We keep losing small-lab customers because they have to piece together a vacuum system from three suppliers. I want one benchtop turbomolecular pumping station: turbo pump, backing pump and controller as a single unit that you plug in and start. Buyers are university labs, leak testers and people with small coaters. Plan on 1,500 a year. I'd like to sell it near €7,000, so it has to cost less than €2,800 to build.

Their chambers have KF40 flanges and stand straight on the inlet, up to 200 mm across and 8 kg. Some users warm the flange to 70 °C. I want at least 35 l/s of nitrogen at the inlet and 1e-6 mbar in a clean, empty chamber. A 5-litre chamber should go from air to a few millibar within two minutes. Samples are sometimes damp, so water vapour mustn't ruin the pump. It runs for days at a time, in rooms at 15 to 35 °C. After a stop the user lets air back in by hand, slowly; some will later fit a 24 V vent valve with a G1/8 thread there.

It gets a bench space 500 mm wide and 450 deep, under a shelf at 350 mm when no chamber is fitted. Keep it under 25 kg so that one person can move it. Power is an ordinary 230 V, 10 A socket through a standard IEC C13 cord. It should read the usual active gauges (RJ45 plug, 24 V supply, 0 to 10 V signal), and the exhaust goes into 10 mm bore lab hose. It has to pass EN 61010-1.

## Design

**What the brief comes down to**

- Roughing: 5 litres from 1,013 to 5 mbar in 120 s needs 5/120 × ln(1013/5) = 0.22 l/s, or 0.8 m³/h, before losses.
- Inlet: 35 l/s through a KF40 flange. A 39 mm throat passes 11.9 cm² × 11.8 = 141 l/s, four times the target, so the flange leaves room for the rotor's own losses.
- Load: 8 kg is 78 N down on the inlet. I design for 100 N.
- Heat: 70 °C at the flange. I design for 80 °C.

**Fitting three machines under a shelf**

1. *Pumps side by side.* The vane pump's block tops out 196 mm above the bench and the turbo is 169 mm tall. Stacked, they reach 365 mm and miss the shelf. So the vane pump and its motor lie across the rear, with the controller front left and the turbo front right.
2. *Hose round the outside.* The vane pump shakes, so it stands on four rubber mounts and a corrugated KF16 hose joins it to the turbo. At inlet height the hose stays about 125 mm from the inlet's axis, which leaves room for a 200 mm chamber.
3. *One folded tray.* It is 380 x 380 mm in 2 mm steel, with 154 mm hemmed grips at both sides.

**Compressing far enough with one rotor**

4. *Blades, then drag discs.* Blades alone need a foreline far below a millibar. Six blade rows and four smooth discs on one rotor let the turbo work against a few millibar. The discs run 0.25 mm from spiral grooves, which gives seven drag faces.
5. *Speed and size.* Blades must move at a speed comparable with the gas, about 470 m/s for nitrogen. At 90,000 rpm a 67 mm rotor has 9,425 × 0.0335 = 316 m/s at its tips. The top row sweeps π(33.5² − 15²) = 2,800 mm².
6. *Rotor in 7075-T6.* Pull at the root of a top blade is ρω²(r₂² − r₁²)/2 = 112 MPa. Stress at the bore still has to be proved by an overspeed spin.
7. *Stators from sheet.* Each pump needs ten bladed half rings, 15,000 a year. Milling them like the rotor would work against the cost target, so they are lanced from 0.4 mm aluminium.

**Keeping lubricant away from the chamber**

8. *Magnets above, ball bearing below.* Two ball bearings would put oil beside the customer's chamber, and full magnetic levitation needs sensors and control that the price can't carry. Repelling magnet rings centre the top with a 0.5 mm gap. A hybrid ceramic 625 bearing sits below, on the foreline side, fed by a felt wick.
9. *Catching the rotor.* A dry safety bearing leaves the shaft tip 0.12 mm. The blades have 0.5 mm to the wall, so the tip lands first.
10. *Holding the stators.* The envelope stops 0.5 mm short of the body, so its four screws squeeze the stack of rings. The chamber's weight takes the same path.

**A backing pump that survives damp samples**

11. *Two-stage vane pump.* A diaphragm pump needs no oil, but usually stops at a few millibar, which leaves the turbo little margin. The first stage moves two 283 mm² pockets a turn over 20 mm: 11.3 cm³ × 2,800 rpm = 1.9 m³/h. The second is 12 mm long.
12. *A stack of flat plates.* End play is 0.03 mm a side. In a one-piece housing those faces lie at the bottom of blind bores. Separate iron plates and stators can be ground flat right across.
13. *Vapour and stops.* A ballast screw lets air into the second stage, so vapour leaves before it condenses. A sprung ball shuts the oil feed at a stop, so oil isn't sucked back into the stages.
14. *Aluminium round the iron.* The adaptor between motor and pump is about 520 cm³ after its bores; in iron it would weigh 2.3 kg more.

**Power and control**

15. The C14 inlet feeds a 108 W, 24 V supply for the 80 W turbo drive, and a relay for the 160 W pump motor. The case fan blows on the turbo's fins. Tray, case and cover each have an earth stud.

**Making 1,500 a year**

- Tray, case, cover and panel bracket: laser cut and folded, inside radius equal to the sheet except at the tray's grip hems.
- Tray edges: deburred and rounded to about 0.5 mm, and no tray is coated before that. As the laser leaves them, its corner reliefs and hole rims can cut the hands that lift 20 kg by it, even under the powder. Only the holes for the clinch nuts and the earth stud stay sharp: these fill them, and grip by the rim.
- Turbo body, envelope and carrier: turned, then milled, so that the seats share one axis. The envelope's vent port is milled to a flat floor, as a drill's 2.6 mm point would break through it.
- Rotor: turned, then blades cut on five axes. Blades 0.6 mm thick leave room for a 1.5 mm ball cutter.
- Oil box: gravity die cast in A356 with 1.5° draft. From solid it would start as a 3.4 kg block.
- Vane pump plates and stators: milled cast iron, ground on both faces.
- Vanes: milled phenolic laminate. Filler plug: moulded PA6-GF30.
- Bought: motors, supply, relay, bearings, magnets, seals, hose, clamps and gauge socket.
- Six ports and plugs share M16 x 1.5 and one O-ring size.

**Order of assembly**

1. Shrink the hot rotor onto its chilled shaft, press in the magnets and lock ring, bond on the motor magnet and balance the group.
2. Build the turbo on its head: carrier, rotor, then spacers and half rings row by row, then the body.
3. Fit shim, bearing, cone nut and retainer, then the envelope. Set the magnet height, then add screen, oil cartridge, ports and drive.
4. Stack the vane pump on its adaptor, setting each stator on a 0.04 mm shim. Add the exhaust reeds, oil box and motor.
5. Fit case, electrics and both pumps to the tray; wire, close the cover, clamp the hose and fill with oil.
6. Test for leaks, earthing and run-up.

**Check against the brief**

- *Bench space:* met. About 411 x 380 mm of the 500 x 450 and at most 277 high under the shelf's 350, which leaves 89 mm of width for the mains plug and its cord. The hose bows 28 mm past the tray's right edge.
- *Mass under 25 kg:* met, about 20 kg.
- *35 l/s:* to be tested. The estimate is 48 l/s without the inlet screen, which costs some of it.
- *1e-6 mbar:* to be tested. Estimated compression is over 1e11 for nitrogen but only 1e4 for hydrogen, the weak gas.
- *5 litres in two minutes:* to be tested. Ideal time is 5/0.53 × 5.3 = 50 s.
- *8 kg, 200 mm chamber:* it clears the hose by 125 − 100 = 25 mm. Under vacuum, air pressure adds 140 N, so the envelope's neck sees (78 + 140)/191 = 1.1 MPa. With the weight right out at the chamber's rim, bending adds 78 × 100/1,866 = 4.2 MPa; 6061-T6 yields at about 275 MPa. Sag of the tray is to be tested; a 2 mm plate held at its edges and loaded in the middle gives 0.0116 × 78 × 380²/154,000 = 0.85 mm.
- *70 °C flange:* to be tested; the shrink fits are sized for 80 °C.
- *Days of running, 15 to 35 °C:* to be tested. Expect an oil change about every 3,000 hours.
- *Damp samples:* ballast provided; to be tested.
- *Venting:* G1/8 port and a socket for the valve: met. Slow venting through the port's 0.5 mm jet is to be tested. With the jet in the hand screw, a user who takes the screw right out would let air in too fast. It is therefore drilled in the floor of the envelope's port, where it also slows a valve fitted later. The screw's 8 mm shank would leave only 0.5 mm of an 8.5 mm wall, so the wall there is 12.5 mm: 1.5 mm for the O-ring's seat, 7.5 mm of thread, 1.8 mm for the tap to run out and a 1.7 mm floor. The jet sits 2.5 mm above the port's centre, where no spacer covers it.
- *KF40, C13 cord, 10 mm hose:* met, by a 55 mm KF40 flange, a C14 inlet and a barb that widens from 9 to 12 mm.
- *Gauge:* RJ45 socket and 24 V supply provided; the reading is to be tested.
- *230 V, 10 A socket:* met; 350 W is 1.5 A. At a start the pump motor takes up to about six times its 1.1 A, which with the supply makes 6 × 1.1 + 0.5 = 7.1 A.
- *EN 61010-1:* to be tested.
- *€2,800 at 1,500 a year:* not costed. Sheet stators, the cast oil box, shared ports and bought motors serve it, but parts and assembly hours have to be priced and added up before release.

Trade-offs I accept: magnet preload is set by hand on every pump, the vane stators need a shim and a patient fitter, and rounding the edges adds a step to every tray.

design.py (build123d, millimetres) builds the pieces and their assembly, and ends with product, the parts list, where each made piece names the folder of its shop programs. Its other words: bodies: what moves as one, the first standing still; joins: how the copies of a body hold; joints: a tree, each at 0 in the pose drawn; holds_by: the pair that keeps a setting, or hand, or load; stops: copies that meet at the end of a range; followers: pushed along until they touch; springs: their two ends; order: each copy with the way it comes from, and how far; show: about six seconds of the product at work; comes_out: pulls right out; pushed: stays until it is moved on; yearly: how many are made in a year; spec: the ratings, loads, sizes and flows of such a product; harnesses: wires and cables with their ends, holds and runs, cut to length; fills: oil, gas, sand, potting or vacuum in a vessel, not drawn; tolerances: datums, sizes and fits that matter, by piece. Part 1 of 4:

FILE: design.py
"""Benchtop turbomolecular pumping station: controller, compound turbo pump and two-stage vane pump on one tray."""
from itertools import accumulate
from math import cos, radians, sin, sqrt, tan

from build123d import *


UP, DOWN, RIGHT, LEFT, BACK, FRONT = (0, 0, 1), (0, 0, -1), (1, 0, 0), (-1, 0, 0), (0, 1, 0), (0, -1, 0)
LOW = Align.CENTER, Align.CENTER, Align.MIN
G_EIGHTH = 9.73
PITCH = {2: 0.4, 3: 0.5, 4: 0.7, 5: 0.8, 6: 1, 8: 1.25, G_EIGHTH: 0.907, 10: 1.5, 16: 1.5, 24: 1.5}
CLEAR = {3: 3.4, 4: 4.5, 5: 5.5, 6: 6.6}
CLINCH_HOLE, RIVET_HOLE = 5.4, 7  # for M4 clinch nuts and M5 blind rivet nuts
PORT, PORT_L, SEAT_D, SEAT_H = 16, 21, 21.5, 1.5  # nearly every plug and port is M16 x 1.5, with its O-ring in a counterbore
PORT_STUB, BOX_STUB, PLUG_STUB = 18.5, 14.5, 8  # the last two take all the thread that their walls have
TAPPED = {2: 3, 3: 5.5, 4: 10, 5: 13.5, 6: 14.5}  # depths of thread
O_RINGS = {"Port": (17, 2), "Cartridge": (26.5, 2), "Envelope": (74.5, 2), "Ballast": (10.5, 2), "Vent": (9, 2), "Feedthrough": (11, 1.5), "Suction": (10, 1.5),
           "Radial damper": (16, 1.5), "Axial damper": (13, 1.5)}  # bore, cord
GLAND_H = 1.15  # under a face, for a cord of 1.5

# Tray
TRAY, DECK, FOOT_H, TRAY_T, RETURN = 380, 45, 18, 2, 32
GRIP_Y, GRIP_L, GRIP_H, GRIP_R, GRIP_CURL = 214, 154, 10, 6, 160
FEET = [(x, y) for y in (19, TRAY - 19) for x in (19, TRAY - 19)]
TIE_SLOTS = [(359, 65), (365, 65)]
CLIPS = [((310, 168), 90), ((92, 300), 0)]  # cable axis, and the way to the screw
CLIP_ARM = 11
CLIP_SCREWS = [(x + CLIP_ARM * cos(radians(a)), y + CLIP_ARM * sin(radians(a))) for (x, y), a in CLIPS]

# Controller
CASE_X0, CASE_X1, CASE_Y0, CASE_Y1, KNEE, CASE_TOP, SLOPE, CASE_T = 3, 210, 4, 188, 132, 170, 40, 1.5
BROW = CASE_Y0 + (CASE_TOP - KNEE) / tan(radians(SLOPE))
FLOOR, SEAM, TOE = DECK + CASE_T, 0.3, 24
PANEL = Pos(0, CASE_Y0, KNEE) * Rot(SLOPE, 0, 0)  # x along the face, y up it, z out of it
COVER_X, TOP_SCREW_Y, TOE_SCREW_Y, LIP_SCREW_Z = (40.5, 172.5), 65, 15, 159
WINDOW = [(43, 24), (82, 24), (82, 26.5), (102, 26.5), (102, 42.5), (43, 42.5)]
KEYS, KEY_D, OVERLAY_T = [(44 + 21 * k, 15.5) for k in range(3)], 8, 0.5
PANEL_BOARD, PANEL_DEPTH, BOARD_T = (27, 6, 165, 53), 11.5, 1.6
DIGITS, EXPONENT, PANEL_PLUG, PHASE_PLUG = [(50 + 12 * k, 33.5) for k in range(3)], [(89.5 + 7.8 * k, 34.5) for k in range(2)], (136, 14), (-11, -22)
GAUGE_NETS, DRIVE_NETS = ("GAUGE_24V", "GND", "PRESSURE", "GAUGE_ID", "GND"), ("+24V", "GND", "COMMAND", "STATUS")  # pins 1 to 5 of an active gauge's RJ45 plug; the pump's M12 plug
PANEL_NETS = "+24V", "GND", "FUSED", "FAN", "FUSED", "RELAY", "COMMAND", "STATUS", *GAUGE_NETS
STANDOFFS = [(x, y) for x in (32, 109, 160) for y in (11, 48)]
CASE_SCREWS = [(x, y) for x in (20, 195) for y in (36, 125)]
SUPPLY_AT, RELAY_AT = (118, 78), (112, 157)
EARTHS = {"case": ((38, 165, FLOOR), CASE_T, 3), "tray": ((20, 152, DECK), TRAY_T, 1), "cover": ((22, 16, FLOOR), CASE_T, 1)}  # stud, its sheet, its lugs
SUPPLY_SCREWS = [(x, y) for x in (-52.5, 52.5) for y in (-38.5, 38.5)]
RELAY_SCREWS = [(-23.8, 0), (23.8, 0)]
DECK_NUTS = CASE_SCREWS + [(RELAY_AT[0] + x, RELAY_AT[1]) for x, _ in RELAY_SCREWS] + CLIP_SCREWS
FAN_AT, FAN_D, FAN_PITCH, FAN_T = (86, 95), 57, 50, 15
SIDE_SCREW = 152, 144
INLET_AT, DRIVE_EXIT, MOTOR_EXIT, GAUGE_AT = (150, 125), (168, 66), (62, 66), (156, 125)
BUSH_HOLE, BUSH_FLATS = 12, 10.8

# Turbo pump: heights from the tray
TURBO = Pos(280, 98, DECK) * Rot(0, 0, -15)
BODY_R, FLAT, WAIST, OVERHANG, JOINT, SPIGOT_R, RIM = 52, 45, 24, 77, 85, 39, 91
FIN_GROOVES, FIN_GAP, FIN_ROOT = (46, 55, 64), 4, 40
INLET_Z, NECK_R, BARREL_R, STACK_R, WALL_R, SCREEN_Z = 169, 21, 39.5, 36.5, 34, 155
THROAT_R, SLIP = 19.5, 0.05  # through this throat the pump takes about 48 l/s of nitrogen, without its screen
BACKING_Z, BACKING_L, SIDE_PORT_Z, DUCT_X, DUCT_D, HEAD_ROOM = 25, 22, 99, 18, 7, (8, 4)
VENT_Z, VENT_FACE, VENT_L, VENT_SEAT, VENT_STUB, VENT_BORE, VENT_CROSS = 104, 49, 9, 13.5, 8, 2, 1.5  # G1/8 at the rear, which also takes a solenoid vent valve
VENT_JET, JET_RISE = 0.5, 2.5  # in the port's floor, so that it slows the air whatever is screwed in; a spacer covers the port's centre
LEAD_Z, LEAD_D, LEAD_SEAT, LEAD_FLANGE, LEAD_SCREWS = 64, 10, 14.2, 3.5, (-11, 11)
ENVELOPE_SCREWS = [(x, y) for x in (-32.5, 32.5) for y in (-32.5, 32.5)]
TURBO_SCREWS = [(x, y) for x in (-32, 32) for y in (-15, 15)]
DIMPLES, DIMPLE = [(x, -FLAT, 88) for x in (-18, -6, 6, 18)], (2, 1.5)
MOTOR_Z, MOTOR_R, WELL_R, WELL_Z = 58, 13, 22.5, 84
STATOR_PIN_Y, STATOR_PIN, PIN_SEAT = 10, 3, 4  # it turns the motor's sockets to the feedthrough; hollow, to vent its seat
BEARING_Z, BEARING_R, BEARING_H, SHIM_T = 44, 8, 5, 0.5  # the shim is picked so that the discs stand in the middle of their gaps
DAMPER_H, DAMPER_W, DAMPER_PLAY = 1.2, 1.25, 0.15  # the outer ring floats in three O-rings, which damp the rotor
RETAINER_Z, RETAINER_TOP, WICK_Z, WICK_T = 35, BEARING_Z + 1.5, 22, 3

# Seven drag faces and eleven blade rows compress nitrogen over 1e11 times, helium 5e5 and hydrogen 1e4
DRAG_Z, DRAG_GAP, DRAG_T, DISC_R, DISC_T, NAVE_R, CHANNELS, CHANNEL_W, CHANNEL_H = 86, 0.25, 4, 32.5, 1.6, 11, 8, 3.6, 1.5
DISC_ROOM = DISC_T + 2 * DRAG_GAP
DISC_Z = [DRAG_Z + DRAG_GAP + k * (DISC_ROOM + DRAG_T) for k in range(4)]
DRAG_STATOR_Z = [z + DISC_T + DRAG_GAP for z in DISC_Z[:-1]]
TIP_R, LOW_HUB, HIGH_HUB, BLADES, BLADE_T, ROW_GAP, LOW_PITCH, HIGH_PITCH = 33.5, 24, 15, 24, 0.6, 0.6, 4.8, 8  # 316 m/s at the tips at 90,000 rpm
ROWS = [(107.8 + k * LOW_PITCH, 2, 20, LOW_HUB) for k in range(4)] + [(128.6 + k * HIGH_PITCH, 3.6, 40, HIGH_HUB) for k in range(2)]  # underside, height, blade angle, hub
ROTOR_TOP = ROWS[-1][0] + ROWS[-1][1]
BALANCE_HOLES = [([(r * cos(radians(a)), r * sin(radians(a)), z) for a in range(0, 360, 45)], inward) for r, z, inward in ((12, ROTOR_TOP, DOWN), (8.5, DISC_Z[0], UP))]  # M2, for weights and a holding key
STATOR_T = 0.4
STATOR_Z = [z - ROW_GAP - STATOR_T for z, *_ in ROWS[1:]]
LOWER_LANCES, UPPER_LANCES = (LOW_HUB, 15, 7.8, 3.5, 20), (HIGH_HUB, 11, 14.8, 3.8, 45)  # hub, blades of a half ring, their length, chord and angle
RING_R, NEST_R, NEST_PLAY, NEST_H = STACK_R - SLIP, 35.5, 0.02, 1  # each pair of half rings lies in a recess, in which the next spacer centres
DRAG_SPACER = DISC_ROOM, DRAG_T  # height, stator on it
LOW_SPACER, MIDDLE_SPACER, HIGH_SPACER = [(b - a - STATOR_T, STATOR_T) for a, b in zip(STATOR_Z[1:], STATOR_Z[2:])]
VENT_SPACER = STATOR_Z[0] - DRAG_STATOR_Z[-1] - DRAG_T, STATOR_T, 6  # its long spigot leaves a gallery behind the vent port
VENT_HOLES, VENT_HOLE = [((NEST_R * cos(radians(a)), NEST_R * sin(radians(a)), 2.6), (-cos(radians(a)), -sin(radians(a)), 0)) for a in range(30, 360, 60)], (2, 2)

# Upper bearing: like poles face each other; 45 N/mm across, and set 0.15 high the fixed rings preload the ball bearing with 13 N
CARRIER_Z, CARRIER_T, MAGNET_H, MAGNET_LIFT = ROTOR_TOP + ROW_GAP, 3.5, 3, 0.15
STACK_TOP = CARRIER_Z + CARRIER_T
ROTOR_MAGNET, FIXED_MAGNET = (14, 18), (9, 13)  # at speed a turning ring sees 50 MPa of its 75, even with no help from the hub
MAGNET_SEAT, ROTOR_SEAT = (ROTOR_MAGNET[1] - 0.065) / 2, (10 + 0.045) / 2  # in the hub, on the shaft; at their loosest both are still tight at 80 C and full speed
MAGNET_TOP, LOCK_RING_H = ROTOR_TOP - 6.5, 2  # an aluminium ring, shrunk in over the turning rings, takes the 30 N with which they repel each other
MAGNET_Z = [MAGNET_TOP - MAGNET_H * k for k in (3, 2, 1)]
STEM_R, STEM_Z, STEM_THREAD, STEM_PITCH = FIXED_MAGNET[0] / 2 - 0.02, 115.5, (135, 139.5), 0.5  # the fixed rings slide on the stem, also when it is baked
WAVE_H, E_CLIP_T, SAFETY_BEARING, ADJUSTER_H = 4, 0.7, (3, 7, 3), 5  # a wave spring holds them up against the adjusting nut, which sets them 0.8 either way
E_CLIP_Z = MAGNET_Z[0] + MAGNET_LIFT - WAVE_H - E_CLIP_T
ADJUSTER_HOLES, ADJUSTER_HOLE = [(6.9 * cos(radians(a)), 6.9 * sin(radians(a)), ADJUSTER_H) for a in range(0, 360, 30)], (1.5, 1.2)  # a pin key reaches them through the inlet

# Turned sections of the turbo pump and the ports, as (radius, height)
BODY_TOP = DRAG_STATOR_Z[0] + DRAG_T + NEST_H
BODY_OUTSIDE = [(BODY_R, 0), (BODY_R, JOINT), (SPIGOT_R - SLIP, JOINT), (SPIGOT_R - SLIP, RIM - 0.5), (SPIGOT_R - 0.5, RIM), (RING_R, RIM), (RING_R, BODY_TOP)]
BODY_UPPER = [(NEST_R, BODY_TOP), (NEST_R, DRAG_STATOR_Z[0]), (WALL_R, DRAG_STATOR_Z[0]), (WALL_R, DRAG_Z), (WELL_R, DRAG_Z), (WELL_R, WELL_Z), (MOTOR_R, WELL_Z), (MOTOR_R, MOTOR_Z), (6.5, MOTOR_Z)]
DAMPER_R, DAMPER_TOP = BEARING_R + DAMPER_PLAY, BEARING_Z + BEARING_H + DAMPER_H
BODY_LOWER = [(15.5, 0), (15, 1.5), (15, 10), (12, 10), (12, RETAINER_TOP - 2.5), (11.25, RETAINER_TOP - 2.5), (11.25, RETAINER_TOP), (BEARING_R + DAMPER_W, RETAINER_TOP),
              (BEARING_R + DAMPER_W, RETAINER_TOP + 2), (DAMPER_R, RETAINER_TOP + 2), (DAMPER_R, DAMPER_TOP), (6.5, DAMPER_TOP)]
BODY_GLAND = SPIGOT_R - 1.55, JOINT + 1.3, JOINT + 4  # O-ring groove: root radius, from, to
SKIRT = JOINT + 0.5  # the envelope stops short of the body, so that its screws squeeze the stator stack
ENVELOPE_MOUTH = [(20.6, INLET_Z), (20.6, INLET_Z - 2.5), (THROAT_R, INLET_Z - 2.5), (THROAT_R, SCREEN_Z), (THROAT_R - 0.6, SCREEN_Z)]
ENVELOPE_BORE = [(SPIGOT_R + 0.5, SKIRT), (SPIGOT_R, SKIRT + 1.2), (SPIGOT_R, RIM + 0.5), (STACK_R + 1, RIM + 0.5), (STACK_R, RIM + 3.5), (STACK_R, STACK_TOP), (WALL_R, STACK_TOP),
                 (THROAT_R - 0.6, SCREEN_Z - 1.5)]
ROTOR_FLOOR = STEM_Z - 5.5
ROTOR_BORE = [(MAGNET_SEAT + 0.2, ROTOR_TOP), (MAGNET_SEAT + 0.2, MAGNET_TOP + LOCK_RING_H + 1), (MAGNET_SEAT, MAGNET_TOP + LOCK_RING_H), (MAGNET_SEAT, MAGNET_Z[0]),
              (7.5, MAGNET_Z[0]), (7.5, ROTOR_FLOOR), (5, ROTOR_FLOOR)]
DISC_GROOVES = [(NAVE_R, a + DISC_T, b) for a, b in zip(DISC_Z, DISC_Z[1:])]
CARRIER_OUTSIDE = [(STEM_R, STEM_Z), (STEM_R, STEM_THREAD[0]), (5, STEM_THREAD[0] + 0.5), (5, CARRIER_Z), (NEST_R - NEST_PLAY, CARRIER_Z), (NEST_R - NEST_PLAY, CARRIER_Z + NEST_H),
                   (RING_R, CARRIER_Z + NEST_H), (RING_R, STACK_TOP - 0.5), (STACK_R - 0.5, STACK_TOP)]
CARRIER_BORE, E_CLIP_GROOVE = [(3.52, STEM_Z), (3.52, STEM_Z + 3), (2.5, STEM_Z + 3), (2.5, STEM_Z + 3.5)], (3, E_CLIP_Z, E_CLIP_Z + 0.8)
ADJUSTER_OUTSIDE = [(6.4, 0), (6.4, 3), (8.5, 3), (8.5, ADJUSTER_H)]
SLEEVE_Z, SLEEVE_L, SHOULDER_Z = 66, 16, BEARING_Z + BEARING_H + SHIM_T
SHAFT_LOWER = [(1.5, BEARING_Z - 6), (2, BEARING_Z - 5.5), (2, BEARING_Z + 0.5), (2.5, BEARING_Z + 0.5), (2.5, SHOULDER_Z), (3.98, SHOULDER_Z), (3.98, SLEEVE_Z + SLEEVE_L), (7, SLEEVE_Z + SLEEVE_L)]
SHAFT_UPPER = [(7, DISC_Z[0]), (ROTOR_SEAT, DISC_Z[0]), (ROTOR_SEAT, ROTOR_FLOOR - 1), (4.7, ROTOR_FLOOR), (3, STEM_Z - 1), (1.38, STEM_Z - 1), (1.38, STEM_Z + 2.5), (1.1, STEM_Z + 2.8)]  # the tip clears the safety bearing by 0.12
SHAFT_RELIEF = 1.5, BEARING_Z - 1.1, BEARING_Z + 0.5
NUT_OUTSIDE, NUT_HEX, NUT_THREAD = [(2.4, -17.5), (2.4, -14), (4, 0)], 4, 7.2
RETAINER_OUTSIDE = [(11, RETAINER_Z), (12, RETAINER_Z + 1), (12, RETAINER_TOP - 4.5), (11, RETAINER_TOP - 3.5), (11, RETAINER_TOP)]
RETAINER_BORE = [(DAMPER_R, RETAINER_TOP), (DAMPER_R, BEARING_Z - DAMPER_H), (6, BEARING_Z - DAMPER_H), (6, RETAINER_Z)]
CAP_OUTSIDE = [(14.95, 0.5), (14.95, 9.5), (14.5, 10), (12, 10), (12, 22), (10.5, 23.5), (10.5, RETAINER_Z - 0.5)]
CAP_GLAND, CAP_RELIEF, WICK_D = (13.45, 3.5, 6.2), (10.8, 10, 13), 13
CAP_PINS, RETAINER_PINS = [[(x, 0, z) for x in (-8.5, 8.5)] for z in (0.5, RETAINER_Z)]
PIN_HOLE = 3, 1.8  # for a pin spanner
VENT_OUTSIDE, VENT_RELIEF = [(4.1, -VENT_STUB), (G_EIGHTH / 2, 0.8 - VENT_STUB), (G_EIGHTH / 2, 0), (9, 0), (9, 9.5), (8.5, 10)], (4.1, -2, 0)
VENT_CROSS_AT = VENT_RELIEF[0] + 1, 0, -1
STUBS = {length: [(6.8, -length), (8, 1.2 - length), (8, 0)] for length in (PORT_STUB, BOX_STUB, PLUG_STUB)}
STUB_RELIEF, BACKING_D, PORT_FLATS = (6.9, -2.5, 0), 10, 24
PLUG_OUTSIDE, PLUG_PINS = [*STUBS[PLUG_STUB], (13, 0), (13, 2.5), (12.5, 3)], [(x, 0, 3) for x in (-6.5, 6.5)]

# Turbo drive: z runs from the pump's flat to the fin tips, y up
DRIVE = TURBO * Pos(0, -WAIST, 39) * Rot(90, 0, 0)
DRIVE_W, DRIVE_H, DRIVE_D, DRIVE_ROOM, DRIVE_ROOT, DRIVE_STEP, DRIVE_LUG, DRIVE_WALL = 87, 75, 46, 31, 39, 43, 18, 4
DRIVE_FIN, DRIVE_PITCH, DRIVE_NOTCH, DRIVE_BEVEL = 3, 12, 9, 5
DRIVE_STEPS = 16, 24, 30, 31, 30, 24, 16  # heights of the pads between the fins
DRIVE_SCREWS = [(x, y) for x in (-38, 38) for y in (-33, 33)]
BOARD_SCREWS = [(x, y) for x in (-21, 21) for y in (-27.5, 27.5)]
SPACER_H, BRIDGE_AT, THERMAL_PAD = 4, (-16, -6), (36, 16)
LAMPS = [(-4 + 6 * k, 24.5) for k in range(5)]
SOCKET_AT, SOCKET_THREAD, SERVICE_AT, CORD_AT = (6, 15), (10, 0.75), (-17.5, 26.5), (-16, 8.5)
DRIVE_HOLES = {"light pipes": (LAMPS, 2), "USB plug": ([SERVICE_AT], 16)}
LABEL, LABEL_DEPTH = (-8, 4, 27, 36), 0.5

# Vane pump: z runs along the shaft from the adaptor's face into the oil box, y up
VANE = Location(Plane((254, 306, 126), x_dir=BACK, z_dir=RIGHT))
PUMP_W, PUMP_TOP, PUMP_FOOT, ADAPTOR_L = 102, 70, -58, 44
SUCTION, BALLAST, TOP_Z, SUCTION_L = (-27, -14), (30, -7), -25, 18  # the clamp's wing nut turns 5.5 clear of the adaptor
BOX_SCREWS = [(x, y) for x in (-45, 45) for y in (-49, 62)]
MOTOR_SCREWS = [(x, y) for x in (-43.5, 43.5) for y in (-43.5, 43.5)]
PLATE_SCREWS = [(x, z) for x in (-30, 30) for z in (-34, -10)]
SIDE_HOLE_Y, SIDE_HOLE = 57, (6, 8)
BOX_L, BOX_FLANGE, BOX_END, DRAFT, GASKET_T, GASKET_GAP = 96, 7, 8, 1.5, 1, 0.85
BOX_SIDE = [(39, -55), (39, -41), (49.5, -29), (49.5, 53), (39, 58), (39, 69.5)]
ROOM_SIDE = [(34.5, -50.5), (34.5, -39.5), (45, -27.5), (45, 49), (34.5, 53)]
BOX_OUTLINE = [*BOX_SIDE, *[(-x, y) for x, y in BOX_SIDE[::-1]]]
BOX_ROOM = [*ROOM_SIDE, (34.5, 61), (0, 61), (-7, 53), *[(-x, y) for x, y in ROOM_SIDE[::-1]]]  # the roof is thick where the filler and the nozzle screw in
RIB_Y = [-25.5 + 7.5 * k for k in range(11)]
FILLER_AT, NOZZLE_AT, PAD_Y, PAD_D, DRAIN_AT = (-19, 29), (-19, 72), 66, 36, (0, -37)
SIGHT_AT, SIGHT_L, SIGHT_W, SIGHT_Z, SIGHT_SPAN, GLASS_T, BEZEL_T = (24, 0), 86, 20, BOX_L + 2.5, 49, 3, 4
SIGHT_SCREWS, SIGHT_THREAD, OIL_MARKS = [(0, y) for y in (-36.5, 36.5)], (4, 7.2), (0, 24)  # the lower mark stands 15 over the exhaust valves
BORE_D, VANE_ROTOR_D, THROW, VANE_T, VANE_L, SLOT_R, JOURNAL_R, END_PLAY = 47, 41.92, 2.5, 5, 13, 7.7, 7.48, 0.03
FRONT_L, HIGH_L, MID_L, LOW_L, END_L, LID_L = 14, 20, 16, 12, 14, 5  # 11.3 cm3 a turn: 1.9 m3/h at 2800 rpm; stages 1.7 : 1
HIGH_Z, MID_Z, LOW_Z, END_Z, LID_Z = accumulate((FRONT_L, HIGH_L, MID_L, LOW_L, END_L))
BLOCK_W, BLOCK_H = 72, 66
STACK_SCREWS = [(x, y) for x in (-29, 29) for y in (-26, 26)]
DOWELS, DOWEL_L, DOWEL_SEAT, DOWEL_HOLE, DOWEL_ROOM = [(-30, 14), (30, 14)], 24, 3.99, 4.1, 7  # tight in the plates; within their play the stators are set on a 0.04 shim
TRANSFER, THROAT, PASSAGE, PASSAGE_H, SUCTION_D, GAS_D, AIR_D, BLEED_H, JOURNAL_BORE = (14, -26), (9, -16), 6, 4, 8, 5, 3, 0.5, 15
SUCTION_GLAND, JOURNAL_SEAL = (10, 14), (21, 3.2)  # lip seals keep the oil of the box out of the stages
EXHAUST_Y, EXHAUST_L, REED_Y, REED_T, REED_LIFT, REED_STOP_T = -18, 29, 7, 0.3, 1, 2  # against its stop a reed sees 125 MPa
FEED_Y, FEED_W, FEED_H = 41, 6, 3  # oil floods the shaft seal and the front journal through this groove
SPRING_SEAT, SPRING_HOLE, WEB_HOLE, SPRING_D, SPRING_WIRE = 5, 3, 3.2, 2.8, 0.3

# A blade in the last journal pumps 0.6 l/min of oil through a jet, at 2 bar. Over 1.3 bar a ball lets 50 ml/min on to the stages;
# at a stop it shuts against their vacuum, so that no oil is sucked back. A like ball keeps them from blowing out through the ballast
OIL_PUMP_D, OIL_PUMP_L, OIL_THROW, OIL_BLADE_L, OIL_WAY, OIL_D, JET_D = 17.1, 5, 1, 16.85, 3, 2, 0.9
INTAKE, JET, GALLERY, FACE_FEED, STAGE_FEED, OIL_GROOVE = (-16, -24), (16, -24), (28, 0), (18, 0), (21, 9), (1.2, 0.2)
BALL_D, BALL_BORE, BALL_LIFT, GALLERY_PLUG = 4, (4.5, 9), 1.5, (5, 6)
BALL_Z = BALL_BORE[1] - sqrt(BALL_D ** 2 - AIR_D ** 2) / 2
BALL_SPRING_L, OIL_SPRING_WIRE, BALLAST_SPRING_WIRE = 2 * BALL_Z - BALL_BORE[1], 0.3, 0.2
PLATE_X, PLATE_W, PLATE_T, MOUNT_H, MOUNT_EAR = (135, 307), 134, 3, 20, 22
MOUNTS = [(x, y) for x in (148, 294) for y in (251, 361)]
MOUNT_SCREWS = [(x + dx, y) for x, y in MOUNTS for dx in (-MOUNT_EAR, MOUNT_EAR)]
MOTOR_FACE, CAPACITOR_AT, CAPACITOR_R, TIE_Z = -ADAPTOR_L, (-49, 65, -79), 20, -153

# Bores and turned sections of the vane pump
BALLAST_SEAT, COUPLING_Z, SEAL_Z = PUMP_TOP - 42, -62, -17.5
COUPLING_L, SET_SCREW_Z, KEY_HOLE = 35, 5.5, 5
KEY_HOLE_Z = COUPLING_Z + COUPLING_L - SET_SCREW_Z  # a hexagon key reaches the set screw from below
SHAFT_BORE = (50, 3), (36, 19), (22, ADAPTOR_L + SEAL_Z), (18, ADAPTOR_L)  # motor spigot, coupling, seal, oil: diameter and depth
SUCTION_BORE = (PORT - PITCH[PORT], PORT_L + 3), (10, PUMP_TOP - SUCTION[1] + 5)
BALLAST_BORE = (14, 21), (10, 38), (8.5, PUMP_TOP - BALLAST_SEAT), (7, PUMP_TOP - BALLAST[1] + 2)  # O-ring, thread, air, seat
LEAD_IN_L, LEAD_IN_ANGLE, LEAD_IN_BLEND = 2, 20, 0.5  # eases the ballast O-ring into its bore, ISO 3601-2
BALLAST_MOUTH = BALLAST_BORE[0][0] + 2 * LEAD_IN_L * tan(radians(LEAD_IN_ANGLE))
SHAFT_END, KEY_Z, KEY_L, KEY_FLOOR, TONGUE_Z, TONGUE_L, TONGUE_T = COUPLING_Z + 24, COUPLING_Z + 31, 10, 3.2, MID_Z + 6, 3.5, VANE_T - 0.06
HIGH_DRUM, LOW_DRUM = [[(JOURNAL_R, a + END_PLAY), (VANE_ROTOR_D / 2, a + END_PLAY), (VANE_ROTOR_D / 2, b - END_PLAY), (JOURNAL_R, b - END_PLAY)] for a, b in ((HIGH_Z, MID_Z), (LOW_Z, END_Z))]
HIGH_ROTOR = [(4.2, SHAFT_END), (5, SHAFT_END + 1.8), (5, -2), (JOURNAL_R - 1, -2), (JOURNAL_R, 0), *HIGH_DRUM, (JOURNAL_R, TONGUE_Z + TONGUE_L - 0.5)]
LOW_ROTOR = [(7, TONGUE_Z), (JOURNAL_R, TONGUE_Z + 0.5), *LOW_DRUM, (JOURNAL_R, LID_Z - 1), (7, LID_Z - END_PLAY)]
GLASS_Z = SIGHT_Z - GLASS_T
SIGHT_SEAT, SIGHT_GLAND, SIGHT_SLOT = (14, GLASS_Z - 0.1), (12, GLASS_Z - GLAND_H, 8), (6, BOX_L - BOX_END - 0.5)  # width, floor, width of the island
SEAT = BALLAST_SEAT - PUMP_TOP
NEEDLE = [(2.5, SEAT - 2), (3.9, SEAT + 0.8), (3.9, -36), (5, -34.9), (5, -20), (6.5, -20), (6.95, -19.5), (6.95, 4), (13, 4), (13.5, 4.5), (13.5, 13)]
NEEDLE_GLAND, NEEDLE_NECK, NEEDLE_RELIEF = (5.45, -8.2, -5.5), (4.5, -17.5, -10), (3.9, -23, -20)
KEEPER_Y, KEEPER_SUNK, BALLAST_OPEN = PUMP_TOP - 12.5, 8, 720  # a set screw in the neck stops the knob after two turns, with its O-ring still in the bore
NOZZLE_OUTSIDE, NOZZLE_NECK, NOZZLE_BORE = [*STUBS[BOX_STUB], (14, 0), (14, 8), (13, 9), (6, 9), (6, 20), (4.5, 27)], (5.2, 10, 19), 6  # barbed for a hose of 10
VANE_HEELS = BORE_D / 2 + THROW - VANE_L, BORE_D / 2 - THROW - VANE_L  # the upper vane is right out, the lower right in
SPRING_L = sum(VANE_HEELS) + 2 * SPRING_SEAT

# Bought parts
HEADS = {"ISO4762": {3: (5.5, 3, 2.5), 4: (7, 4, 3), 5: (8.5, 5, 4), 6: (10, 6, 5)}, "ISO7380": {3: (5.7, 1.65, 2), 4: (7.6, 2.2, 2.5)}, "ISO4017": {6: (10, 4, None)}}
TERMINALS = dict(zip(("L", "N", "PE", "0V", "0V drive", "+24V drive", "+24V"), [38 - 9.5 * k for k in range(7)]))
INLET_TABS = {"L": (-7, 14), "N": (7, 14), "PE": (0, -11.5)}
LEAD_PINS, LEAD_TIP = (-2.5, 0, 2.5), 6
TIE_POST, MOTOR_GLAND = (-22, 76), (26, 58, -164)
CLAMP_BOLT, LUG_Z, LUG_T, PUMP_PLUG_L = 24, 3.7, 0.8, 42
SCREWS = {"Foot screw": "ISO4762 M5x20", "Deck screw": "ISO7380 M4x10", "Cover screw": "ISO7380 M4x8", "Supply screw": "ISO7380 M3x6", "Fan screw": "ISO7380 M4x25",
          "Panel screw": "ISO7380 M3x6", "Turbo screw": "ISO4762 M5x12", "Envelope screw": "ISO4762 M4x12", "Drive screw": "ISO4762 M4x25", "Board screw": "ISO4762 M3x10",
          "Stack screw": "ISO4762 M5x90", "Box screw": "ISO4762 M5x16", "Motor screw": "ISO4762 M5x25", "Plate screw": "ISO4762 M6x16", "Mount screw": "ISO4017 M6x10",
          "Reed screw": "ISO4762 M3x8", "Feedthrough screw": "ISO4762 M3x8", "Bezel screw": "ISO7380 M4x10"}

# Foreline
KF_WEB, HOSE_R, HOSE_ROOT, HOSE_PITCH, ELBOW_Z, ELBOW_L, CUFF = 3.9, 8.5, 7, 3.5, 269, 16, 10
HOSE_WAY = [(294, 250, 248), (342, 224, 235), (377, 196, 222), (395, 170, 203), (399, 145, 176), (397, 120, 145), (394, 98, 116), (388, 81, 93), (375, 74, 76)]


def at(frame, *point):
    return tuple((frame * Pos(*point)).position)


def way(frame, direction):
    return tuple((frame * Pos(direction)).position - frame.position)


def aim(point, direction):
    return Location(Plane(point, z_dir=direction))


def moved(origin, points):
    return [(origin[0] + x, origin[1] + y) for x, y in points]


def half(points):
    """Half a section, (radius, height), to revolve."""
    return Face(Wire.make_polygon([(r, 0, z) for r, z in points]))


def rod(start, direction, d, length, mode=Mode.ADD):
    add(Solid.make_cylinder(d / 2, length, Plane(start, z_dir=direction)), mode=mode)


def block(low, high, mode=Mode.ADD):
    add(Solid.make_box(*(Vector(high) - Vector(low)), Plane(low)), mode=mode)


def drill(places, direction, d, depth):
    for place in places:
        rod(place, direction, d, depth, Mode.SUBTRACT)


def tap(places, direction, m, depth=None):
    depth = depth or TAPPED[m]
    drill(places, direction, m, depth)
    drill(places, direction, m - PITCH[m], depth + 2 * PITCH[m])


def folded(points, t):
    """The section of a folded sheet, from its outer corners taken clockwise; the inside radius is one thickness."""
    with BuildSketch() as section:
        with BuildLine():
            FilletPolyline(*points, radius=2 * t)
            offset(amount=t, side=Side.RIGHT)
        make_face()
    return section.sketch


def kf_rim(d, neck, z):
    """The outside of an ISO 2861 flange whose face is at z: 3 at the rim, 15 degrees behind."""
    return [(neck, z - 3 - (d / 2 - neck) * tan(radians(15))), (d / 2, z - 3), (d / 2, z)]


def make_ring(inner, outer, height):
    with BuildPart() as ring:
        Cylinder(outer / 2, height, align=LOW)
        Hole(inner / 2)
    return ring.part


ENVELOPE_OUTSIDE = [(BODY_R, SKIRT), (BODY_R, 113), (43, 117), (BARREL_R, 125), (BARREL_R, 145), (NECK_R, 157), *kf_rim(55, NECK_R, INLET_Z)]  # KF40 inlet

# Where the pieces stand
PLATE = Pos(sum(PLATE_X) / 2, VANE.position.Y, DECK + MOUNT_H)
BACKING = TURBO * Pos(FLAT, 0, BACKING_Z) * Rot(0, 90, 0)
SUCTION_PORT = Pos(at(VANE, SUCTION[0], PUMP_TOP, TOP_Z))
KF_JOINTS = [BACKING * Pos(0, 0, BACKING_L + KF_WEB / 2), SUCTION_PORT * Pos(0, 0, SUCTION_L + KF_WEB / 2)]
CLAMPS = [KF_JOINTS[0] * Rot(0, 0, 140), KF_JOINTS[1] * Rot(180, 0, 0) * Rot(0, 0, -80)]
HOSE_ENDS = [joint * Pos(0, 0, KF_WEB / 2) for joint in KF_JOINTS]
ELBOW = Vector(*at(HOSE_ENDS[1], 0, 0)[:2], ELBOW_Z)
ELBOW_OUT = (Vector(HOSE_WAY[0]) - ELBOW).normalized()
FAN = Location(Plane((CASE_X1 - CASE_T, *FAN_AT), x_dir=FRONT, z_dir=LEFT))
FAN_HOLES = [FAN * p for p in GridLocations(FAN_PITCH, FAN_PITCH, 2, 2)]
INLET = Location(Plane((CASE_X0, *INLET_AT), x_dir=FRONT, z_dir=LEFT))
SIDE_CLIP = Location(Plane((CASE_X1 - CASE_T, SIDE_SCREW[0], SIDE_SCREW[1] - CLIP_ARM), x_dir=UP, z_dir=LEFT))
BOX = VANE * Pos(0, 0, GASKET_GAP)
OVER, UPRIGHT, SIDEWAYS = Rot(180, 0, 0), Rot(-90, 0, 0), Rot(0, 90, 0)
PUMP_SOCKET, GAUGE_SOCKET = Pos(CASE_X1, *DRIVE_EXIT) * SIDEWAYS, Pos(GAUGE_AT[0], CASE_Y1, GAUGE_AT[1]) * UPRIGHT
VENT = TURBO * Pos(0, VENT_FACE, VENT_Z) * UPRIGHT
SIDE_PORT, DRAIN = TURBO * Pos(FLAT, 0, SIDE_PORT_Z) * SIDEWAYS * Rot(0, 0, 45), BOX * Pos(*DRAIN_AT, BOX_L)
FILLER, NOZZLE = [Pos(at(BOX, x, PAD_Y, z)) for x, z in (FILLER_AT, NOZZLE_AT)]
STAGE_Z = HIGH_Z + HIGH_L / 2, LOW_Z + LOW_L / 2
REEDS = [VANE * Pos(BLOCK_W / 2, 0, z) * SIDEWAYS for z in STAGE_Z]
BALL_VALVES = {"oil valve": VANE * Pos(*GALLERY, END_Z), "ballast valve": VANE * Pos(*BALLAST) * OVER}  # z runs from the spring's foot to the seat
SIGHT = BOX * Pos(*SIGHT_AT)
KEYED = VANE * Rot(0, 0, 180)  # the keys point down
HUBS = [KEYED * Pos(0, 0, COUPLING_Z), KEYED * Pos(0, 0, COUPLING_Z + COUPLING_L) * Rot(0, 180, 0)]
VANE_PLACES = [Pos(0, VANE_HEELS[0]), Rot(0, 0, 180) * Pos(0, VANE_HEELS[1])]
SPRINGS = [VANE * Pos(0, -VANE_HEELS[1] - SPRING_SEAT, z) * UPRIGHT for z in STAGE_Z]
DRIVE_BOARD = DRIVE * Pos(0, 0, DRIVE_ROOM - SPACER_H) * OVER
CORD, SOCKET = DRIVE * Pos(DRIVE_W / 2, *CORD_AT) * SIDEWAYS, DRIVE * Pos(DRIVE_W / 2 - LABEL_DEPTH, *SOCKET_AT) * SIDEWAYS
FEEDTHROUGH = TURBO * Pos(0, -WAIST, LEAD_Z) * Rot(90, 0, 0)


# ---- Tray and controller ----

def make_tray():
    edge, root = 2 * TRAY_T, FOOT_H + GRIP_H + GRIP_R + 1
    with BuildSketch() as hem:
        with BuildLine():
            curl = JernArc(Line((0, root), (0, root - 1)) @ 1, (0, -1), GRIP_R, GRIP_CURL)
            Line(curl @ 1, curl @ 1 + curl % 1)
            offset(amount=TRAY_T, side=Side.LEFT)
        make_face()
    with BuildPart() as tray:
        with BuildSketch(Plane.YZ.offset(edge)):
            add(folded([(RETURN, FOOT_H), (0, FOOT_H), (0, DECK), (TRAY, DECK), (TRAY, FOOT_H), (TRAY - RETURN, FOOT_H)], TRAY_T))
        extrude(amount=TRAY - 2 * edge)
        with BuildSketch(Plane.XZ.offset(-edge)):
            add(folded([(0, FOOT_H), (0, DECK), (TRAY, DECK), (TRAY, FOOT_H)], TRAY_T))
        extrude(amount=2 * edge - TRAY)
        for x in (0, TRAY - TRAY_T):  # the side skirts close the corners
            block((x, 0, FOOT_H), (x + TRAY_T, TRAY, DECK - edge - SEAM))
            block((TRAY_T + 0.5, x, FOOT_H + edge + 1), (TRAY - TRAY_T - 0.5, x + TRAY_T, DECK - edge - SEAM))
        with BuildSketch(Plane.YZ):
            with Locations((GRIP_Y, FOOT_H)):
                RectangleRounded(GRIP_L, 2 * (root - FOOT_H), 1)
        extrude(amount=TRAY, mode=Mode.SUBTRACT)
        with BuildSketch(Plane.XZ.offset(TRAY_T - GRIP_Y - GRIP_L / 2)):  # the fingers lift by open hems, 12 across
            add([hem.sketch, Pos(TRAY, 0) * Rot(0, 180, 0) * hem.sketch])
        extrude(amount=GRIP_L - edge)
        with BuildSketch(Plane.XY.offset(DECK)):
            with Locations(*DECK_NUTS, *MOUNT_SCREWS):
                Circle(CLINCH_HOLE / 2)
            with Locations(*moved(SUPPLY_AT, SUPPLY_SCREWS)):
                Circle(CLEAR[3] / 2)
            with Locations(*[(x, TOE_SCREW_Y) for x in COVER_X]):
                Circle(CLEAR[4] / 2)
            with Locations(*[at(TURBO, *p)[:2] for p in TURBO_SCREWS]):
                Circle(CLEAR[5] / 2)
            with Locations(at(TURBO, 0, 0)[:2]):
                Circle(17)  # the oil cartridge comes out here
            with Locations(EARTHS["tray"][0][:2]):
                Circle(2)
            with Locations(*TIE_SLOTS):
                SlotOverall(9, 3, rotation=90)
        extrude(amount=-TRAY_T, mode=Mode.SUBTRACT)
        drill([(*p, FOOT_H) for p in FEET], UP, RIVET_HOLE, TRAY_T)
        drill([(*p, FOOT_H) for p in MOUNT_SCREWS + [(x, TOE_SCREW_Y) for x in COVER_X]], UP, 10, TRAY_T)  # tools reach through the returns
    return tray.part


def bush_hole():
    """Two flats keep a strain relief bush from turning."""
    with BuildSketch() as hole:
        Circle(BUSH_HOLE / 2)
        Rectangle(BUSH_HOLE, BUSH_FLATS, mode=Mode.INTERSECT)
    return hole.sketch


def make_case():
    edge, inset = 2 * CASE_T, CASE_T + SEAM
    lean, top = inset * tan(radians(SLOPE / 2)), CASE_TOP - inset
    with BuildPart() as case:
        with BuildSketch(Plane.XZ.offset(-TOE - 2)):
            add(folded([(CASE_X1, KNEE), (CASE_X1, DECK), (CASE_X0, DECK), (CASE_X0, KNEE)], CASE_T))
        extrude(amount=TOE + 2 + edge - CASE_Y1)
        with BuildSketch(Plane.YZ.offset(CASE_X0), Plane.YZ.offset(CASE_X1 - CASE_T)):
            Polygon((CASE_Y0 + edge, DECK + inset), (TOE, DECK + inset), (TOE, DECK + edge), (CASE_Y1, DECK + edge), (CASE_Y1, top), (BROW + lean, top),
                    (CASE_Y0 + inset, KNEE - inset * tan(radians(45 - SLOPE / 2))), (CASE_Y0 + inset, DECK + edge), align=None)
        extrude(amount=CASE_T)
        with BuildSketch(Plane.YZ.offset(CASE_X0 + edge)):  # rear wall
            add(folded([(CASE_Y1, top), (CASE_Y1, DECK), (CASE_Y1 - 20, DECK)], CASE_T))
        extrude(amount=CASE_X1 - CASE_X0 - 2 * edge)
        with BuildSketch(Plane.YZ.offset(CASE_X1)):
            with Locations(FAN_AT):
                Circle(FAN_D / 2)
                with GridLocations(FAN_PITCH, FAN_PITCH, 2, 2):
                    Circle(CLEAR[4] / 2)
            with Locations(SIDE_SCREW):
                Circle(CLEAR[4] / 2)
            with Locations(DRIVE_EXIT):
                Circle(8.2)  # M12 panel socket, IEC 61076-2-101
        extrude(amount=-CASE_T, mode=Mode.SUBTRACT)
        with BuildSketch(Plane.YZ.offset(CASE_X0)):  # IEC 60320 C14 inlet and air slots
            with Locations(INLET_AT):
                RectangleRounded(27.5, 47.5, 1)
            with Locations((70, 100)), GridLocations(9, 32, 10, 2):
                SlotOverall(27, 4, rotation=90)
        extrude(amount=CASE_T, mode=Mode.SUBTRACT)
        with BuildSketch(Plane.XZ.offset(-CASE_Y1)):
            with Locations(MOTOR_EXIT):
                add(bush_hole())
            with Locations(GAUGE_AT):
                RectangleRounded(15, 19.6, 0.5)  # RJ45 socket for a vacuum gauge
        extrude(amount=CASE_T, mode=Mode.SUBTRACT)
        drill([(x, CASE_Y1, LIP_SCREW_Z) for x in COVER_X], FRONT, CLEAR[4], CASE_T)
        drill([(*p, DECK) for p in CASE_SCREWS + moved(RELAY_AT, RELAY_SCREWS)], UP, CLEAR[4], CASE_T)
        drill([(*p, DECK) for p in moved(SUPPLY_AT, SUPPLY_SCREWS)], UP, CLEAR[3], CASE_T)
        drill([EARTHS["case"][0]], DOWN, 4, CASE_T)
        drill([EARTHS["tray"][0]], UP, 13, CASE_T)
    return case.part


def make_panel_cutouts(play=0.0):
    with BuildSketch() as cutouts:
        Polygon(*WINDOW, align=None)
        if play:
            offset(amount=play)
        with Locations(*KEYS):
            Circle(KEY_D / 2 + 0.5)
    return cutouts.sketch


def make_cover():
    back = CASE_Y1 - CASE_T
    with BuildPart() as cover:
        with BuildSketch(Plane.YZ.offset(CASE_X0)):
            add(folded([(TOE, DECK), (CASE_Y0, DECK), (CASE_Y0, KNEE), (BROW, CASE_TOP), (back, CASE_TOP), (back, LIP_SCREW_Z - 7)], CASE_T))
        extrude(amount=CASE_X1 - CASE_X0)
        for x in (CASE_X0, CASE_X1 - 2 * CASE_T):  # the rear lip slides in between the sides
            block((x, back - 2 * CASE_T, KNEE), (x + 2 * CASE_T, back, CASE_TOP), Mode.SUBTRACT)
        with BuildSketch(Plane(PANEL)):
            add(make_panel_cutouts(1.2))
        extrude(amount=-CASE_T, mode=Mode.SUBTRACT)
        drill([(x, TOP_SCREW_Y, CASE_TOP) for x in COVER_X], DOWN, CLEAR[4], CASE_T)
        drill([(x, back, LIP_SCREW_Z) for x in COVER_X], FRONT, CLINCH_HOLE, CASE_T)
        drill([(x, TOE_SCREW_Y, DECK) for x in COVER_X], UP, CLINCH_HOLE, CASE_T)
        drill([EARTHS["cover"][0]], DOWN, 4, CASE_T)
    return cover.part


def make_panel_bracket():  # lies under the slope and carries the board
    x0, x1 = PANEL_BOARD[0] - 4, COVER_X[1] + 10
    brow, top = BROW + CASE_T * tan(radians(SLOPE / 2)), CASE_TOP - CASE_T
    with BuildPart() as bracket:
        with BuildSketch(Plane.YZ.offset(x0)):
            add(folded([at(PANEL, 0, 4, -CASE_T)[1:], (brow, top), (TOP_SCREW_Y + 10, top)], CASE_T))
        extrude(amount=x1 - x0)
        with BuildSketch(Plane(PANEL)):
            add(make_panel_cutouts())
            with Locations(*STANDOFFS):
                Circle(2.1)
        extrude(amount=-2 * CASE_T, mode=Mode.SUBTRACT)
        drill([(x, TOP_SCREW_Y, top) for x in COVER_X], DOWN, CLINCH_HOLE, CASE_T)
    return bracket.part


def make_overlay():
    with BuildPart() as overlay:
        with BuildSketch():
            with Locations(((CASE_X0 + CASE_X1) / 2, 29.5)):
                RectangleRounded(CASE_X1 - CASE_X0 - 6, 53, 3)
            add(make_panel_cutouts(), mode=Mode.SUBTRACT)
        extrude(amount=OVERLAY_T)
    return overlay.part


def make_window():
    with BuildPart() as window:
        with BuildSketch():
            Polygon(*WINDOW, align=None)
            offset(amount=1)
        extrude(amount=CASE_T)
    return window.part


def make_panel_board():
    x0, y0, x1, y1 = PANEL_BOARD
    with BuildPart() as board:
        block((x0, y0, 0), (x1, y1, BOARD_T))
        with Locations(*STANDOFFS):
            Hole(1.6)
    return board.part


# ---- Turbo pump ----

def drag_channels(inner, sweep_angle, hand=1):
    """Spiral channels; with hand 1 a disc turning clockwise drags the gas inward."""
    outer = WALL_R - CHANNEL_W / 2 - 0.2
    spiral = [(inner + (outer - inner) * k, radians(hand * (35 + sweep_angle * k))) for k in (0, 0.5, 1)]
    arc = Edge.make_three_point_arc(*[(r * cos(a), r * sin(a)) for r, a in spiral[::-hand]])
    with BuildSketch() as channels:
        with PolarLocations(0, CHANNELS):
            SlotArc(arc, CHANNEL_W)
    return channels.sketch


def groove(root, z0, z1):
    revolve(half([(root, z0), (root + 30, z0), (root + 30, z1), (root, z1)]), Axis.Z, mode=Mode.SUBTRACT)


def hexagon(flats, z0, z1):
    with BuildSketch(Plane.XY.offset(z0)) as waste:
        Circle(flats)
        RegularPolygon(flats / 2, 6, major_radius=False, mode=Mode.SUBTRACT)
    extrude(waste.sketch, z1 - z0, mode=Mode.SUBTRACT)


def port(place, direction, depth=PORT_L, m=PORT, seat=SEAT_D):
    drill([place], direction, seat, SEAT_H)
    drill([place], direction, m, depth)


def make_turbo_body():
    with BuildPart() as body:
        revolve(half(BODY_OUTSIDE + BODY_UPPER + BODY_LOWER[::-1]), Axis.Z)
        groove(*BODY_GLAND)
        for z in FIN_GROOVES:
            groove(FIN_ROOT, z, z + FIN_GAP)
        Box(2 * FLAT, 2 * FLAT, BODY_TOP, align=LOW, mode=Mode.INTERSECT)
        for y in (-FLAT, WAIST):
            block((-FLAT, y, 0), (FLAT, y + FLAT - WAIST, OVERHANG), Mode.SUBTRACT)
        with BuildSketch(Plane.XY.offset(DRAG_Z)):
            add(drag_channels(WELL_R - 0.5, 70))
        extrude(amount=-CHANNEL_H, mode=Mode.SUBTRACT)
        port((FLAT, 0, BACKING_Z), LEFT)
        drill([(FLAT, 0, BACKING_Z)], LEFT, PORT - PITCH[PORT], FLAT - DUCT_X)
        drill([(DUCT_X, 0, WELL_Z)], DOWN, DUCT_D, WELL_Z - BACKING_Z)
        drill([(0, STATOR_PIN_Y, MOTOR_Z)], DOWN, STATOR_PIN, PIN_SEAT + 0.5)
        drill([(0, -WAIST, LEAD_Z)], BACK, LEAD_SEAT, GLAND_H)
        tap([(x, -WAIST, LEAD_Z) for x in LEAD_SCREWS], BACK, 3)
        drill([(0, -WAIST, LEAD_Z)], BACK, LEAD_D, WAIST - MOTOR_R + 2)
        drill([(*p, OVERHANG) for p in ENVELOPE_SCREWS], UP, CLEAR[4], JOINT - OVERHANG)
        drill([(*p, OVERHANG) for p in ENVELOPE_SCREWS], UP, *HEAD_ROOM)
        tap([(*p, 0) for p in TURBO_SCREWS], UP, 5)
        tap([at(TURBO.inverse() * DRIVE, *p) for p in DRIVE_SCREWS], BACK, 4)
    return body.part


def make_envelope():
    with BuildPart() as envelope:
        revolve(half(ENVELOPE_OUTSIDE + ENVELOPE_MOUTH + ENVELOPE_BORE[::-1]), Axis.Z)
        with Locations((0, (VENT_FACE - FLAT) / 2, 0)):  # the rear is left thicker for the vent port
            Box(2 * FLAT, FLAT + VENT_FACE, INLET_Z, align=LOW, mode=Mode.INTERSECT)
        port((FLAT, 0, SIDE_PORT_Z), LEFT, FLAT - STACK_R + 2)
        drill([(0, VENT_FACE, VENT_Z)], FRONT, VENT_SEAT, SEAT_H)
        tap([(0, VENT_FACE, VENT_Z)], FRONT, G_EIGHTH, VENT_L)
        drill([(0, VENT_FACE, VENT_Z + JET_RISE)], FRONT, VENT_JET, VENT_FACE - STACK_R + 2)
        drill(DIMPLES, BACK, *DIMPLE)
        tap([(*p, SKIRT) for p in ENVELOPE_SCREWS], UP, 4)
    return envelope.part


def make_turbo_rotor():  # six blade rows over four drag discs; it turns clockwise seen from the inlet
    discs, step = DISC_Z[-1] + DISC_T, sum(ROWS[3][:2])
    with BuildPart() as rotor:
        revolve(half([(5, DISC_Z[0]), (DISC_R, DISC_Z[0]), (DISC_R, discs), (LOW_HUB, discs), (LOW_HUB, step), (HIGH_HUB, step), (HIGH_HUB, ROTOR_TOP), *ROTOR_BORE]), Axis.Z)
        for cut in DISC_GROOVES:
            groove(*cut)
        for places, inward in BALANCE_HOLES:
            tap(places, inward, 2)
        for z, height, angle, hub in ROWS:
            with BuildPart(mode=Mode.PRIVATE) as blade:
                revolve(half([(hub - 0.5, z), (TIP_R, z), (TIP_R, z + height), (hub - 0.5, z + height)]), Axis.Z)
                with Locations((TIP_R, 0, z + height / 2)):
                    Box(2 * TIP_R, TIP_R, BLADE_T, rotation=(-angle, 0, 0), mode=Mode.INTERSECT)
            with PolarLocations(0, BLADES):
                add(blade.part)
    return rotor.part


def lance_angles(count):
    return [180 * (k + 1) / (count + 1) for k in range(count)]


def make_stator_half(hub, count, length, chord, rise):  # lanced blades that lean against the rotor's
    first, *_, last = lance_angles(count)
    with BuildPart() as blade:
        with Locations(Pos(0, -chord / 2, STATOR_T / 2) * Rot(rise, 0, 0)):
            Box(length - 0.1, chord, STATOR_T, align=(Align.CENTER, Align.MIN, Align.CENTER))
    with BuildPart() as stator:
        with BuildSketch():
            Circle(NEST_R - SLIP)
            Circle(hub + 0.5, mode=Mode.SUBTRACT)
            split(bisect_by=Plane.ZX.offset(SLIP))
            with PolarLocations(TIP_R - length / 2, count, first, last):
                Rectangle(length, chord, mode=Mode.SUBTRACT)
        extrude(amount=STATOR_T)
        with PolarLocations(TIP_R - length / 2, count, first, last):
            add(blade.part)
    return stator.part


def spacer_section(height, stator, spigot=NEST_H + 0.2):
    top = height + stator + NEST_H
    return [(NEST_R - NEST_PLAY, 0), (NEST_R - NEST_PLAY, spigot), (RING_R, spigot), (RING_R, top), (NEST_R, top), (NEST_R, height), (WALL_R, height), (WALL_R, 0)]


def make_spacer(size):
    with BuildPart() as spacer:
        revolve(half(spacer_section(*size)), Axis.Z)
    return spacer.part


def make_vent_spacer():  # lets the air in between the blades and the discs
    with BuildPart() as spacer:
        add(make_spacer(VENT_SPACER))
        for place, inward in VENT_HOLES:
            drill([place], inward, *VENT_HOLE)
    return spacer.part


def make_drag_half():  # lies between two discs: inward along its top, outward along its underside
    with BuildPart() as stator:
        with BuildSketch():
            Circle(NEST_R - SLIP)
            Circle(NAVE_R + 2, mode=Mode.SUBTRACT)
            split(bisect_by=Plane.ZX)
        extrude(amount=DRAG_T)
        for z, hand in ((DRAG_T - CHANNEL_H, 1), (0, -1)):
            with BuildSketch(Plane.XY.offset(z)):
                add(drag_channels(NAVE_R + 2, 120, hand))
            extrude(amount=CHANNEL_H, mode=Mode.SUBTRACT)
    return stator.part


def make_bearing_carrier():
    with BuildPart() as carrier:
        revolve(half([*CARRIER_OUTSIDE, (0, STACK_TOP), (0, CARRIER_BORE[-1][1]), *CARRIER_BORE[::-1]]), Axis.Z)
        groove(*E_CLIP_GROOVE)
        with BuildSketch(Plane.XY.offset(CARRIER_Z)) as windows:
            Circle(TIP_R)
            Circle(6, mode=Mode.SUBTRACT)
            with PolarLocations(TIP_R, 3):
                Rectangle(2 * TIP_R, 4, mode=Mode.SUBTRACT)
            fillet(windows.vertices(), 2.7)
        extrude(amount=CARRIER_T, mode=Mode.SUBTRACT)
    return carrier.part


def make_lock_ring():
    return make_ring(*ROTOR_MAGNET, LOCK_RING_H)


def make_adjusting_nut():
    with BuildPart() as nut:
        revolve(half([(5, 0), *ADJUSTER_OUTSIDE, (5, ADJUSTER_H)]), Axis.Z)
        drill(ADJUSTER_HOLES, DOWN, *ADJUSTER_HOLE)
    return nut.part


def make_turbo_shaft():
    with BuildPart() as shaft:
        revolve(half([(0, SHAFT_LOWER[0][1]), *SHAFT_LOWER, *SHAFT_UPPER, (0, SHAFT_UPPER[-1][1])]), Axis.Z)
        groove(*SHAFT_RELIEF)
    return shaft.part

def make_cone_nut():  # oil climbs its unbroken cone into the bearing; the hexagon lies below the wick's tabs
    with BuildPart() as nut:
        revolve(half([(0, NUT_OUTSIDE[0][1]), *NUT_OUTSIDE, (0, 0)]), Axis.Z)
        hexagon(NUT_HEX, NUT_OUTSIDE[0][1], NUT_OUTSIDE[1][1] - 0.5)
        tap([(0, 0, 0)], DOWN, 4, NUT_THREAD)
    return nut.part


def make_bearing_retainer():  # screwed to a shoulder, it squeezes the damper rings and carries the rotor
    with BuildPart() as retainer:
        revolve(half(RETAINER_OUTSIDE + RETAINER_BORE), Axis.Z)
        drill(RETAINER_PINS, UP, *PIN_HOLE)
    return retainer.part


def make_oil_cartridge():  # holds the wick, and comes out without freeing the bearing
    top = CAP_OUTSIDE[-1][1]
    with BuildPart() as cap:
        revolve(half([(0, 0.5), *CAP_OUTSIDE, (0, top)]), Axis.Z)
        groove(*CAP_GLAND)
        groove(*CAP_RELIEF)
        drill([(0, 0, top)], DOWN, WICK_D, top - WICK_Z)
        drill(CAP_PINS, UP, *PIN_HOLE)
    return cap.part


def make_vent_screw():  # knurled; undone by a turn, its head leaves the O-ring and lets air through to the envelope's jet
    with BuildPart() as screw:
        revolve(half([(0, -VENT_STUB), *VENT_OUTSIDE, (0, VENT_OUTSIDE[-1][1])]), Axis.Z)
        groove(*VENT_RELIEF)
        drill([(0, 0, -VENT_STUB)], UP, VENT_BORE, VENT_STUB)
        drill([VENT_CROSS_AT], LEFT, VENT_CROSS, VENT_CROSS_AT[0])
    return screw.part


def make_wick():  # it sticks in its well; the two tabs of the top pad rub on the cone nut
    with BuildPart() as wick:
        with BuildSketch():
            Circle(WICK_D / 2 + 0.15)
            Circle(4.2, mode=Mode.SUBTRACT)
            with PolarLocations(3.8, 2):
                Rectangle(2.4, 3)
        extrude(amount=WICK_T)
    return wick.part


def port_outside(length):
    return [*STUBS[PORT_STUB], (13.5, 0), (13.5, 3.5), (10, 3.5), (10, length - 6), *kf_rim(30, 10, length)]  # KF16


def port_inside(length, bore):
    return [(8.6, length), (8.6, length - 2.5), (bore / 2, length - 2.5), (bore / 2, -PORT_STUB)]


def make_port(length, bore):
    with BuildPart() as fitting:
        revolve(half(port_outside(length) + port_inside(length, bore)), Axis.Z)
        groove(*STUB_RELIEF)
        with GridLocations(0, PORT_FLATS + 4, 1, 2):  # spanner flats
            Box(20, 4, 4, align=LOW, mode=Mode.SUBTRACT)
    return fitting.part
